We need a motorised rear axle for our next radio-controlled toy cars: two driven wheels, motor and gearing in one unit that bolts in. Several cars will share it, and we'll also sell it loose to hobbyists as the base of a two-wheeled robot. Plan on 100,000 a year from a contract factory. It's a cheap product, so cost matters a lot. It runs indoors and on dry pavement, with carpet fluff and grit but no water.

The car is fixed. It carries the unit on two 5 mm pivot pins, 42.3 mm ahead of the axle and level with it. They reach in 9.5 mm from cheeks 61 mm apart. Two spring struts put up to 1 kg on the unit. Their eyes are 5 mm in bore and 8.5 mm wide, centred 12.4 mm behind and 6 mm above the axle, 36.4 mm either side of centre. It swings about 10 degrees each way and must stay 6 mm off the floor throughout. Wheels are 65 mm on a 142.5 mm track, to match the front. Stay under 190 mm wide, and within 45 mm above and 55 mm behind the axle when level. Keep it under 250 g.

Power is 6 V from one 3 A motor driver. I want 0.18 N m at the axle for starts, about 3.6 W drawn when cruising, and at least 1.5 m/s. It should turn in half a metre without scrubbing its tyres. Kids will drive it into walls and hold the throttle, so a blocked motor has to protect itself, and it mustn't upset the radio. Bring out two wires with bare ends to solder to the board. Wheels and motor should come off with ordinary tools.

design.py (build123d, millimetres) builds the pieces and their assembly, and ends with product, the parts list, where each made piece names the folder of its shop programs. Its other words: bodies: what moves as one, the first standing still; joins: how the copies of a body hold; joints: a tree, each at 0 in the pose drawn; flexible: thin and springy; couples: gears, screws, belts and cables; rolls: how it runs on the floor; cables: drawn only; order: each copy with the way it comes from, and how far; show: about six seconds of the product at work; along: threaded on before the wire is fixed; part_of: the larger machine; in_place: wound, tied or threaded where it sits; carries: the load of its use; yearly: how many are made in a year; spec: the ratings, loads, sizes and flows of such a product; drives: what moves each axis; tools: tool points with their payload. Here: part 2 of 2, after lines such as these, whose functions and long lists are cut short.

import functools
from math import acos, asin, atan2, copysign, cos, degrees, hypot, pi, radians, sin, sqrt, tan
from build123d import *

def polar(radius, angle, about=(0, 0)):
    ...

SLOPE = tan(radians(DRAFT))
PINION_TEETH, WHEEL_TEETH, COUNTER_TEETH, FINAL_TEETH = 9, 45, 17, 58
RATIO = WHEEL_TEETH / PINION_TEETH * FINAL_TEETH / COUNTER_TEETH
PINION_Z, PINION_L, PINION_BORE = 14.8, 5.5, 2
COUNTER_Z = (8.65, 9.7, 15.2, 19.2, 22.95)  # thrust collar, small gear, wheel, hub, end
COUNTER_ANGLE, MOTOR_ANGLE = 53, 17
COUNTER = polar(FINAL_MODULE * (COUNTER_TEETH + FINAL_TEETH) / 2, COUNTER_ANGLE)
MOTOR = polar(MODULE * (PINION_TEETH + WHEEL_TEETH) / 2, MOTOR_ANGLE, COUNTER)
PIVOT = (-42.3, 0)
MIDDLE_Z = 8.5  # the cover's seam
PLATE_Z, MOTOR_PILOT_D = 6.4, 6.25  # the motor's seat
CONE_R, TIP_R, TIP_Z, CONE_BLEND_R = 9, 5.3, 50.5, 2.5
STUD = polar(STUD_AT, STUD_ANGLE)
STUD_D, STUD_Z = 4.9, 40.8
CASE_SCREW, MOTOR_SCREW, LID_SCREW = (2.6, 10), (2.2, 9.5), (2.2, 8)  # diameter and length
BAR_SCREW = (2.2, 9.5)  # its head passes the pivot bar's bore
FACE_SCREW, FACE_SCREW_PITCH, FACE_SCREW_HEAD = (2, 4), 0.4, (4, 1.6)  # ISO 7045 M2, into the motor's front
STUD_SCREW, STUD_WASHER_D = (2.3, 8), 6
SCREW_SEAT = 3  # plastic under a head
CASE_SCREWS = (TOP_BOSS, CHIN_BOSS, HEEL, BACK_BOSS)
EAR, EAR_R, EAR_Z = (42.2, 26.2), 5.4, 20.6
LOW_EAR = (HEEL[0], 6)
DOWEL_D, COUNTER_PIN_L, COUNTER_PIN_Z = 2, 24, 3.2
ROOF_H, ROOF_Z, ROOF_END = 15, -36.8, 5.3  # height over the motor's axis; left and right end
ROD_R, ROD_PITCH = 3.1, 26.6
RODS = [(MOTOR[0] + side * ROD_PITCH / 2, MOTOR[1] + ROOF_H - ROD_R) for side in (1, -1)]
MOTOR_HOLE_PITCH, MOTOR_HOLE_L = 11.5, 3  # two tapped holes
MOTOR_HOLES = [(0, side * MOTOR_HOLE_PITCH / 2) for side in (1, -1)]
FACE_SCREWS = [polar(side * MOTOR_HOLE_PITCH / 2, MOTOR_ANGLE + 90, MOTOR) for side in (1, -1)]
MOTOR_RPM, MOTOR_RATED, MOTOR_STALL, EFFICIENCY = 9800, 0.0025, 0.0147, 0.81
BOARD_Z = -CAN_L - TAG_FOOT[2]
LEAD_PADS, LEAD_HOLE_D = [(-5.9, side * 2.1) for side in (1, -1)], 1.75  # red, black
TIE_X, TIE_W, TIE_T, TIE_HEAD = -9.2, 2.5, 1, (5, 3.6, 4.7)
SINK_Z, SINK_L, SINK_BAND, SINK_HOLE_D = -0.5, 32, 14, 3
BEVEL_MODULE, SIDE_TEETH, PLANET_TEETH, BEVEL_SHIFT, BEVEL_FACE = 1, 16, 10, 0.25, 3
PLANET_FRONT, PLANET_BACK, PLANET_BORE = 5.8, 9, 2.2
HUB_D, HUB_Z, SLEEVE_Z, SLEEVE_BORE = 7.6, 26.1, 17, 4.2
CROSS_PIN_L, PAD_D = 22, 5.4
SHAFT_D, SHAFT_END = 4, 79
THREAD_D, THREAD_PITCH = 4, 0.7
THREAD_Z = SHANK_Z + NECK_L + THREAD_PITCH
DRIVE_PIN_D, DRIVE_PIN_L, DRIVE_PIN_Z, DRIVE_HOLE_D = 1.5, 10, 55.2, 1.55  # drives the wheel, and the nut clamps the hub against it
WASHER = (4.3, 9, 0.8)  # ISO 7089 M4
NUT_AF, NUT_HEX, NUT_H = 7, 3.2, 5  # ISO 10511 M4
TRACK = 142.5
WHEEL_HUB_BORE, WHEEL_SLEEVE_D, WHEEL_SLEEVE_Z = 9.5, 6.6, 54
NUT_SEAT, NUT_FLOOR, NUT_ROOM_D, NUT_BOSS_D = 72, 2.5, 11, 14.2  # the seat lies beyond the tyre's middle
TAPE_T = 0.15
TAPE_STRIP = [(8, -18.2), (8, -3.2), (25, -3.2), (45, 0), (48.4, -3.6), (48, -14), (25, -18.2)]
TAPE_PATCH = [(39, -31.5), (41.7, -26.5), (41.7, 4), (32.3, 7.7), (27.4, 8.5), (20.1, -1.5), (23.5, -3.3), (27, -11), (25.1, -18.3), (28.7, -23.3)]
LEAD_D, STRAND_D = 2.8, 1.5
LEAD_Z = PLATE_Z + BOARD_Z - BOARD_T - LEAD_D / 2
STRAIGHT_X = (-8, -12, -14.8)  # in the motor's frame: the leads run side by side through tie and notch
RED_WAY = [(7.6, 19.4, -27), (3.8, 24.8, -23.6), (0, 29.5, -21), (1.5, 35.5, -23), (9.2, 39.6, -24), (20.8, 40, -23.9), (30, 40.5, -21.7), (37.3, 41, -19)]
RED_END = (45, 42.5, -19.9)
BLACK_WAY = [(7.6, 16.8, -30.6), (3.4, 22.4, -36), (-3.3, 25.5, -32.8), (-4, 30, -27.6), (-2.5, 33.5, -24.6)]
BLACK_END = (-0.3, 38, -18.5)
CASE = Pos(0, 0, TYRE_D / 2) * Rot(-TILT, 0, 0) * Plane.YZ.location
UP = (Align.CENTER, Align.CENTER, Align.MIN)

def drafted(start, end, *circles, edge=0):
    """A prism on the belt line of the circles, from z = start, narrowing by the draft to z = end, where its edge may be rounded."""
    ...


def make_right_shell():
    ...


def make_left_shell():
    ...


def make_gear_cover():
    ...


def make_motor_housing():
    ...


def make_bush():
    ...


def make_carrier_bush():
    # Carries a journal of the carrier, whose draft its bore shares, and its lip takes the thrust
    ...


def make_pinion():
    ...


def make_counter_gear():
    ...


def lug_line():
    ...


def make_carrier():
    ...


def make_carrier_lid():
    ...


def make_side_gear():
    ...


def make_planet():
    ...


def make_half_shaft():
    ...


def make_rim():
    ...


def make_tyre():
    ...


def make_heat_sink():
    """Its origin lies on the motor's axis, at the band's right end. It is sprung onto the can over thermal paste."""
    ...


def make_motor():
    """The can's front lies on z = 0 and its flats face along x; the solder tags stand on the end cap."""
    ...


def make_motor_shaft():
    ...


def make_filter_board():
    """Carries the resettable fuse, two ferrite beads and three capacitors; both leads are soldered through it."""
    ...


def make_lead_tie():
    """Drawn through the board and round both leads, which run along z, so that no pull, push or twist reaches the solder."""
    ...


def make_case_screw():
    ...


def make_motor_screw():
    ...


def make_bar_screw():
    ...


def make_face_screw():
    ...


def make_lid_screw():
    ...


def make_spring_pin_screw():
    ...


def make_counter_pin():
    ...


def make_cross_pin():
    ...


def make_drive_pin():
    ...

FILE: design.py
def washer(bore, outside, thickness):
    with BuildPart() as ring:
        Cylinder(outside / 2, thickness, align=UP)
        Hole(bore / 2)
    return ring.part


def make_thrust_washer():
    return washer(*WASHER)


def make_nut_washer():
    return washer(*WASHER)


def make_wheel_nut():
    with BuildPart() as nut:
        with BuildSketch():
            RegularPolygon(NUT_AF / 2, 6, major_radius=False)
        extrude(amount=NUT_HEX)
        Cylinder(NUT_AF / 2 - 0.2, NUT_H, align=UP)
        fillet(nut.edges().group_by(Axis.Z)[-1], 0.4)
        Hole(THREAD_D / 2)
    return nut.part


def tape(layer, corners, lowest):
    """One layer of tape on the roof, round its front edge and straight on past its rear one, cut to the corners."""
    far = (RODS[0][0] + ROD_PITCH, RODS[0][1])
    start, end = 2 * MIDDLE_Z, ROOF_Z
    skins = [drafted(start, end, *((c, ROD_R + SLOPE * start + n * TAPE_T) for c in (far, RODS[1]))) for n in (layer + 1, layer)]
    with BuildPart() as strip:
        with BuildSketch(Plane.XZ.offset(-lowest)):
            Polygon(*corners, align=None)
        extrude(amount=4 * ROD_R, dir=(0, 1, 0))
        add(skins[0] - skins[1], mode=Mode.INTERSECT)
    return strip.part


def make_tape_strip():
    return tape(0, TAPE_STRIP, RODS[1][1] - 0.6 * ROD_R)


def make_tape_patch():
    return tape(1, TAPE_PATCH, RODS[1][1])


def place(centre, z=0.0):
    return CASE * Pos(*centre, z)


def point(x, y, z):
    """A point of the case's frame, in the product's."""
    return [round(v, 3) for v in (CASE * Pos(x, y, z)).position]


def way(x, y, z):
    """A direction of the case's frame, in the product's."""
    return [round(v, 5) for v in ((CASE * Pos(x, y, z)).position - CASE.position).normalized()]


def lead_start(pad):
    """A lead's points from its pad on the filter board to the outside of the housing, in the case's frame."""
    points = [pad] + [(x, copysign(LEAD_D / 2, pad[1])) for x in STRAIGHT_X]
    return [(*polar(hypot(x, y), MOTOR_ANGLE + degrees(atan2(y, x)), MOTOR), LEAD_Z) for x, y in points]


def cable(diameter, finish, points):
    """A lead that runs smoothly through points of the case's frame."""
    before, after = points[:1] + points[:-1], points[1:] + points[-1:]
    return {"d": diameter, "finish": finish, "through": [["case", point(*p), way(*(Vector(b) - Vector(a)))] for a, p, b in zip(before, points, after)]}


# The gears stand in mesh: a tooth of each driven gear faces a gap of its driver
COUNTER_TURN = COUNTER_ANGLE + 180 + 180 / COUNTER_TEETH
PINION_TURN = MOTOR_ANGLE + 180 + 180 / PINION_TEETH + (MOTOR_ANGLE - COUNTER_TURN) * WHEEL_TEETH / PINION_TEETH
CARRIER = CASE * Rot(0, 0, COUNTER_ANGLE)
FLIP = Rot(180, 0, 0)
SIDES = (CARRIER, CARRIER * FLIP)  # right, left
MOTOR_SEAT = place(MOTOR, PLATE_Z) * Rot(0, 0, MOTOR_ANGLE)
BOARD = MOTOR_SEAT * Pos(0, 0, BOARD_Z) * FLIP

if __name__ == "__main__":
    bush, side_gear, planet, half_shaft, rim, tyre = make_bush(), make_side_gear(), make_planet(), make_half_shaft(), make_rim(), make_tyre()
    carrier_bush = make_carrier_bush()
    case_screw, motor_screw, lid_screw, spring_pin_screw = make_case_screw(), make_motor_screw(), make_lid_screw(), make_spring_pin_screw()
    face_screw, drive_pin = make_face_screw(), make_drive_pin()
    thrust_washer, nut_washer, wheel_nut = make_thrust_washer(), make_nut_washer(), make_wheel_nut()
    assembly = Compound(children=[
        CASE * make_right_shell(),  # Right shell-1
        CASE * make_left_shell(),  # Left shell-1
        CASE * make_gear_cover(),  # Gear cover-1
        CASE * make_motor_housing(),  # Motor housing-1
        *[side * Pos(0, 0, TIP_Z) * bush for side in (CASE, CASE * FLIP)],  # Bush
        *[side * carrier_bush for side in (CASE, CASE * FLIP)],  # Carrier bush
        *[place(centre, SCREW_SEAT) * case_screw for centre in CASE_SCREWS],  # Case screw
        *[place(centre, MIDDLE_Z + SCREW_SEAT) * case_screw for centre in (EAR, LOW_EAR)],  # Case screw
        place(PIVOT, SCREW_SEAT) * make_bar_screw(),  # Bar screw-1
        *[place(centre, SCREW_SEAT) * motor_screw for centre in RODS],  # Motor screw
        *[place(centre, MIDDLE_Z) * face_screw for centre in FACE_SCREWS],  # Face screw
        place(STUD, STUD_Z) * spring_pin_screw,  # Spring pin screw-1
        place(STUD, -STUD_Z) * FLIP * spring_pin_screw,  # Spring pin screw-2
        MOTOR_SEAT * make_motor(),  # Motor-1
        MOTOR_SEAT * make_motor_shaft(),  # Motor shaft-1
        place(MOTOR, PINION_Z) * Rot(0, 0, PINION_TURN) * make_pinion(),  # Pinion-1
        place(MOTOR, SINK_Z) * Rot(0, 0, MOTOR_ANGLE) * make_heat_sink(),  # Heat sink-1
        BOARD * make_filter_board(),  # Filter board-1
        BOARD * Pos(TIE_X, 0, 0) * Plane.YZ.location * make_lead_tie(),  # Lead tie-1
        place(COUNTER, COUNTER_PIN_Z) * make_counter_pin(),  # Counter pin-1
        place(COUNTER) * Rot(0, 0, COUNTER_TURN) * make_counter_gear(),  # Counter gear-1
        CARRIER * make_carrier(),  # Carrier-1
        CARRIER * FLIP * make_carrier_lid(),  # Carrier lid-1
        *[CARRIER * FLIP * Pos(*centre, SCREW_SEAT) * lid_screw for centre, _ in lug_line()],  # Lid screw
        CARRIER * Rot(0, 90, 0) * Pos(0, 0, -CROSS_PIN_L / 2) * make_cross_pin(),  # Cross pin-1
        *[CARRIER * Rot(0, angle, 0) * Rot(0, 0, 180 / PLANET_TEETH) * planet for angle in (90, -90)],  # Planet
        *[side * side_gear for side in SIDES],  # Side gear
        *[side * half_shaft for side in SIDES],  # Half shaft
        *[side * Pos(0, 0, WHEEL_SLEEVE_Z - WASHER[2]) * thrust_washer for side in SIDES],  # Thrust washer
        *[side * Pos(0, DRIVE_PIN_L / 2, DRIVE_PIN_Z) * Rot(90, 0, 0) * drive_pin for side in SIDES],  # Drive pin
        *[side * Pos(0, 0, TRACK / 2) * rim for side in SIDES],  # Rim
        *[side * Pos(0, 0, TRACK / 2) * tyre for side in SIDES],  # Tyre
        *[side * Pos(0, 0, NUT_SEAT) * nut_washer for side in SIDES],  # Nut washer
        *[side * Pos(0, 0, NUT_SEAT + WASHER[2]) * wheel_nut for side in SIDES],  # Wheel nut
        CASE * make_tape_strip(),  # Tape strip-1
        CASE * make_tape_patch(),  # Tape patch-1
    ])

RIGHT, LEFT = [1, 0, 0], [-1, 0, 0]
OUTWARD = {1: RIGHT, 2: LEFT}
CROSS = polar(1, COUNTER_ANGLE)  # the way of the cross pin, and from the axle to the countershaft
RED_START, BLACK_START = (lead_start(pad) for pad in LEAD_PADS)
MOTOR_NAME = "brushed DC motor 280, 6 V, 9800 rpm, 2.7 A stall, 2 mm knurled shaft, two M2 holes, rear tags and earth tag"
PAYLOAD_KG = 1  # the car's weight, which its struts put on the spring pins
BLACK, NATURAL = "#101012 plastic", "#efeadb plastic"

product = {
    "name": "Two-wheeled robot drive axle (rear motor pod of a toy car)",
    "yearly": 100000,
    "part_of": "toy radio-controlled car",
    "pieces": {
        "Right shell": {"folder": "right_shell", "material": "ABS", "finish": BLACK},
        "Left shell": {"folder": "left_shell", "material": "ABS", "finish": BLACK},
        "Gear cover": {"folder": "gear_cover", "material": "ABS", "finish": BLACK},
        "Motor housing": {"folder": "motor_housing", "material": "ABS", "finish": BLACK},
        "Bush": {"folder": "bush", "material": "acetal (POM)", "finish": BLACK},
        "Carrier bush": {"folder": "carrier_bush", "material": "acetal (POM)", "finish": "white plastic"},
        "Pinion": {"folder": "pinion", "material": "brass C360", "finish": "brass"},
        "Counter gear": {"folder": "counter_gear", "material": "acetal (POM)", "finish": "white plastic"},
        "Carrier": {"folder": "carrier", "material": "PA6", "finish": NATURAL},
        "Carrier lid": {"folder": "carrier_lid", "material": "PA6", "finish": NATURAL},
        "Side gear": {"folder": "side_gear", "material": "acetal (POM)", "finish": "white plastic"},
        "Planet": {"folder": "planet", "material": "PA6", "finish": NATURAL},
        "Half shaft": {"folder": "half_shaft", "material": "bolt steel 23MnB4", "finish": "zinc steel",
                       "threads": [{"male": True, "d": THREAD_D, "pitch": THREAD_PITCH, "from": [0, 0, THREAD_Z], "to": [0, 0, SHAFT_END]}]},
        "Rim": {"folder": "rim", "material": "ABS", "finish": "#ece8d8 plastic"},
        "Tyre": {"folder": "tyre", "material": "rubber NR", "finish": "black rubber"},
        "Heat sink": {"folder": "heat_sink", "material": "aluminium 5052-H32", "finish": "aluminium", "flexible": True},
        "Filter board": {"folder": "filter_board", "material": "FR4", "finish": "green"},
        "Motor": {"bought": MOTOR_NAME, "material": "steel", "finish": "zinc steel", "grams": 34,
                  "threads": [{"male": False, "d": FACE_SCREW[0], "pitch": FACE_SCREW_PITCH, "from": [*centre, 0], "to": [*centre, -MOTOR_HOLE_L]} for centre in MOTOR_HOLES]},
        "Motor shaft": {"bought": MOTOR_NAME, "material": "steel", "finish": "steel", "grams": 1.2},
        "Lead tie": {"bought": "nylon cable tie, 2.5 wide, closed round two leads and cut flush", "material": "pa66", "finish": "natural white nylon", "grams": 0.15},
        "Counter pin": {"bought": f"ISO2338 {DOWEL_D}x{COUNTER_PIN_L}"},
        "Drive pin": {"bought": f"ISO2338 {DRIVE_PIN_D}x{DRIVE_PIN_L}"},
        "Cross pin": {"bought": f"ISO2338 {DOWEL_D}x{CROSS_PIN_L}"},
        "Case screw": {"bought": "TAPPING {}x{}".format(*CASE_SCREW), "finish": "blackened steel"},
        "Motor screw": {"bought": "TAPPING {}x{}".format(*MOTOR_SCREW), "finish": "blackened steel"},
        "Bar screw": {"bought": "TAPPING {}x{}".format(*BAR_SCREW), "finish": "blackened steel"},
        "Face screw": {"bought": "ISO7045 M{}x{}".format(*FACE_SCREW)},
        "Lid screw": {"bought": "TAPPING {}x{}".format(*LID_SCREW)},
        "Spring pin screw": {"bought": "washer-head tapping screw {} x {}".format(*STUD_SCREW), "material": "steel", "finish": "zinc steel", "grams": 0.4,
                             "threads": [{"male": True, "d": STUD_SCREW[0], "pitch": -1, "from": [0, 0, 0], "to": [0, 0, -STUD_SCREW[1]]}]},
        "Thrust washer": {"bought": "ISO7089 M4"},
        "Nut washer": {"bought": "ISO7089 M4"},
        "Wheel nut": {"bought": "ISO10511 M4"},
        "Tape strip": {"bought": "PVC insulating tape 15 mm", "material": "PVC", "finish": "#1587e8 plastic", "grams": 0.15, "flexible": True},
        "Tape patch": {"bought": "PVC insulating tape 15 mm, short length", "material": "PVC", "finish": "#1587e8 plastic", "grams": 0.1, "flexible": True},
    },
    "bodies": {
        "case": ["Right shell-1"],
        "rotor": ["Motor shaft-1", "Pinion-1"],
        "counter gear": ["Counter gear-1"],
        "carrier": ["Carrier-1", "Carrier lid-1", "Cross pin-1", "Lid screw-1", "Lid screw-2"],
        **{f"planet {n}": [f"Planet-{n}"] for n in (1, 2)},
        **{f"{side} wheel": [f"{piece}-{n}" for piece in ("Half shaft", "Side gear", "Thrust washer", "Drive pin", "Rim", "Tyre", "Nut washer", "Wheel nut")] for n, side in ((1, "right"), (2, "left"))},
    },
    "joins": [
        ["Pinion-1", "Motor shaft-1", "press"],
        ["Counter pin-1", "Right shell-1", "press"],
        *[[f"{bush}-{n}", shell, "press"] for bush in ("Bush", "Carrier bush") for n, shell in ((1, "Right shell-1"), (2, "Left shell-1"))],
        *[[f"Side gear-{n}", f"Half shaft-{n}", "press"] for n in (1, 2)],
        *[[f"Tyre-{n}", f"Rim-{n}", "press"] for n in (1, 2)],  # stretched over the lip onto its seat
        ["Heat sink-1", "Motor-1", "clamp"],  # its band springs onto the can's round faces
        ["Filter board-1", "Motor-1", "solder"],
        ["Lead tie-1", "Filter board-1", "tie"],
        ["Tape strip-1", "Motor housing-1", "glue"],  # self-adhesive
        ["Tape patch-1", "Tape strip-1", "glue"],  # self-adhesive, and stuck to the roof too where it overhangs the strip
    ],
    # In the car the whole pod also swings about its pivot bar, some 10 degrees each way; those bearings, springs and stops are the car's
    # Teeth and journals carry silicone grease
    "joints": [
        {"name": "axle", "type": "hinge", "on": "case", "moves": "carrier", "at": point(0, 0, 0), "axis": RIGHT},
        {"name": "countershaft", "type": "hinge", "on": "case", "moves": "counter gear", "at": point(*COUNTER, COUNTER_Z[2]), "axis": RIGHT},
        {"name": "motor", "type": "hinge", "on": "case", "moves": "rotor", "at": point(*MOTOR, PLATE_Z), "axis": RIGHT},
        {"name": "right wheel", "type": "hinge", "on": "carrier", "moves": "right wheel", "at": point(0, 0, SLEEVE_Z), "axis": RIGHT},
        {"name": "left wheel", "type": "hinge", "on": "carrier", "moves": "left wheel", "at": point(0, 0, -SLEEVE_Z), "axis": RIGHT},
        *[{"name": f"planet {n}", "type": "hinge", "on": "carrier", "moves": f"planet {n}", "at": point(*polar(side * PLANET_FRONT, COUNTER_ANGLE), 0), "axis": way(*polar(side, COUNTER_ANGLE), 0)}
          for n, side in ((1, 1), (2, -1))],
    ],
    "couples": [
        {"follows": "countershaft", "drive": "axle", "ratio": -FINAL_TEETH / COUNTER_TEETH, "between": ["Counter gear-1", "Carrier-1"]},
        {"follows": "motor", "drive": "countershaft", "ratio": -WHEEL_TEETH / PINION_TEETH, "between": ["Pinion-1", "Counter gear-1"]},
        *[{"follows": f"planet {n}", "drive": "right wheel", "ratio": -SIDE_TEETH / PLANET_TEETH, "between": [f"Planet-{n}", "Side gear-1"]} for n in (1, 2)],
        {"follows": "left wheel", "drive": "planet 1", "ratio": PLANET_TEETH / SIDE_TEETH, "between": ["Side gear-2", "Planet-1"]},
    ],
    "drives": [{"joint": "axle", "by": ["Motor-1", "Motor shaft-1"], "rated": round(MOTOR_RATED * RATIO * EFFICIENCY, 3), "peak": round(MOTOR_STALL * RATIO * EFFICIENCY, 3),
                "speed": round(6 * MOTOR_RPM * (1 - MOTOR_RATED / MOTOR_STALL) / RATIO), "brake": False}],  # the speed at rated torque
    "tools": [{"on": "Right shell-1", "at": point(*STUD, 0), "payload_kg": PAYLOAD_KG}],
    "rolls": {"along": [0, -1, 0], "wheels": [["axle", "Tyre-1"], ["axle", "Tyre-2"]], "driven_by": "axle"},
    # One rail: 6 V from the car's battery through its switch, fuse and 3 A H-bridge, none of which is in the pod; 0.6 A rated, 2.7 A at stall.
    # Red lead, J1, resettable fuse F1, bead L1, plus tag, motor, minus tag, bead L2, J2, black lead. The pod has no brake, encoder, sensor or fan.
    # F1 holds 1 A and trips at 1.8 A, so it passes a start and cuts a stall. It lies on the motor's end, and holds less as the motor warms.
    "cables": [
        cable(LEAD_D, "#e8321e plastic", RED_START + RED_WAY),
        cable(LEAD_D, "black plastic", BLACK_START + BLACK_WAY),
        cable(STRAND_D, "tin", [RED_WAY[-1], RED_END]),
        cable(STRAND_D, "tin", [BLACK_WAY[-1], BLACK_END]),
    ],
    "order": [
        {"group": "board", "steps": [{"put": ["Filter board-1"]}, {"put": ["Lead tie-1"], "in_place": "tied"}]},  # with both leads soldered in
        {"group": "motor", "steps": [
            {"put": ["Motor-1", "Motor shaft-1"]},
            {"put": ["Pinion-1"], "from": RIGHT, "travel": 10},
            {"put": ["Heat sink-1"], "from": LEFT, "travel": 30},
            {"put": ["@board"], "from": LEFT, "travel": 12}]},
        *[{"group": f"half shaft {n}", "steps": [{"put": [f"Half shaft-{n}"]}, {"put": [f"Side gear-{n}"], "from": OUTWARD[n], "travel": 80}]} for n in (1, 2)],
        {"group": "planets", "steps": [
            {"put": ["Cross pin-1"]},
            {"put": ["Planet-1"], "from": way(*CROSS, 0), "travel": 8},
            {"put": ["Planet-2"], "from": way(-CROSS[0], -CROSS[1], 0), "travel": 8}]},
        {"group": "differential", "steps": [
            {"put": ["Carrier-1"]},
            {"put": ["@half shaft 1"], "from": LEFT, "travel": 85},
            {"put": ["@planets"], "from": LEFT, "travel": 12},
            {"put": ["@half shaft 2"], "from": LEFT, "travel": 10},
            {"put": ["Carrier lid-1"], "from": LEFT, "travel": 85},
            {"put": ["Lid screw-1", "Lid screw-2"], "from": LEFT, "travel": 35}]},
        {"group": "left shell", "steps": [
            {"put": ["Left shell-1"]},
            {"put": ["Bush-2"], "from": LEFT, "travel": 10},
            {"put": ["Carrier bush-2"], "from": RIGHT, "travel": 32}]},
        *[{"group": f"wheel {n}", "steps": [{"put": [f"Rim-{n}"]}, {"put": [f"Tyre-{n}"], "from": OUTWARD[n], "travel": 35}]} for n in (1, 2)],
        {"put": ["Right shell-1"]},
        {"put": ["Bush-1"], "from": RIGHT, "travel": 10},
        {"put": ["Carrier bush-1"], "from": LEFT, "travel": 32},
        {"put": ["Counter gear-1"], "from": way(*CROSS, 0), "travel": 35},
        {"put": ["Counter pin-1"], "from": RIGHT, "travel": 52},
        {"put": ["@differential"], "from": LEFT, "travel": 85},
        {"put": ["@left shell"], "from": LEFT, "travel": 85},
        {"put": [f"Case screw-{n}" for n in range(1, 5)] + ["Bar screw-1"], "from": RIGHT, "travel": 40},
        {"put": ["@motor"], "from": LEFT, "travel": 70},
        {"put": ["Face screw-1", "Face screw-2"], "from": RIGHT, "travel": 25},
        {"put": ["Gear cover-1"], "from": RIGHT, "travel": 52},
        {"put": ["Case screw-5", "Case screw-6"], "from": RIGHT, "travel": 25},
        {"put": ["Motor housing-1"], "from": LEFT, "travel": 75},  # its notch slides over the leads
        {"put": ["Motor screw-1", "Motor screw-2"], "from": RIGHT, "travel": 35},
        *[step for n in (1, 2) for step in (
            {"put": [f"Spring pin screw-{n}"], "from": OUTWARD[n], "travel": 20},
            {"put": [f"Thrust washer-{n}"], "from": OUTWARD[n], "travel": 30},
            {"put": [f"Drive pin-{n}"], "from": way(*polar(1, COUNTER_ANGLE + 90), 0), "travel": 15},
            {"put": [f"@wheel {n}"], "from": OUTWARD[n], "travel": 30},
            {"put": [f"Nut washer-{n}"], "from": OUTWARD[n], "travel": 28},
            {"put": [f"Wheel nut-{n}"], "from": OUTWARD[n], "travel": 28})],
        {"put": ["Tape strip-1"], "from": way(-1, 1, 0), "travel": 20},
        {"put": ["Tape patch-1"], "from": way(0, 1, 0), "travel": 10},
    ],
    "show": [
        {"move": {"axle": 360}, "seconds": 2},
        {"move": {"right wheel": 270}, "seconds": 1.5},
        {"move": {"right wheel": 0}, "seconds": 1},
        {"move": {"axle": 0}, "seconds": 2},
    ],
    "carries": [{"on": ["Right shell-1", "Left shell-1"], "newtons": 10 * PAYLOAD_KG}],
    "spec": {"grams": 190, "volts": 6, "watts": 3.6, "loads": [{"joint": "axle", "newton_metres": round(MOTOR_STALL * RATIO * EFFICIENCY, 2)}]},
}
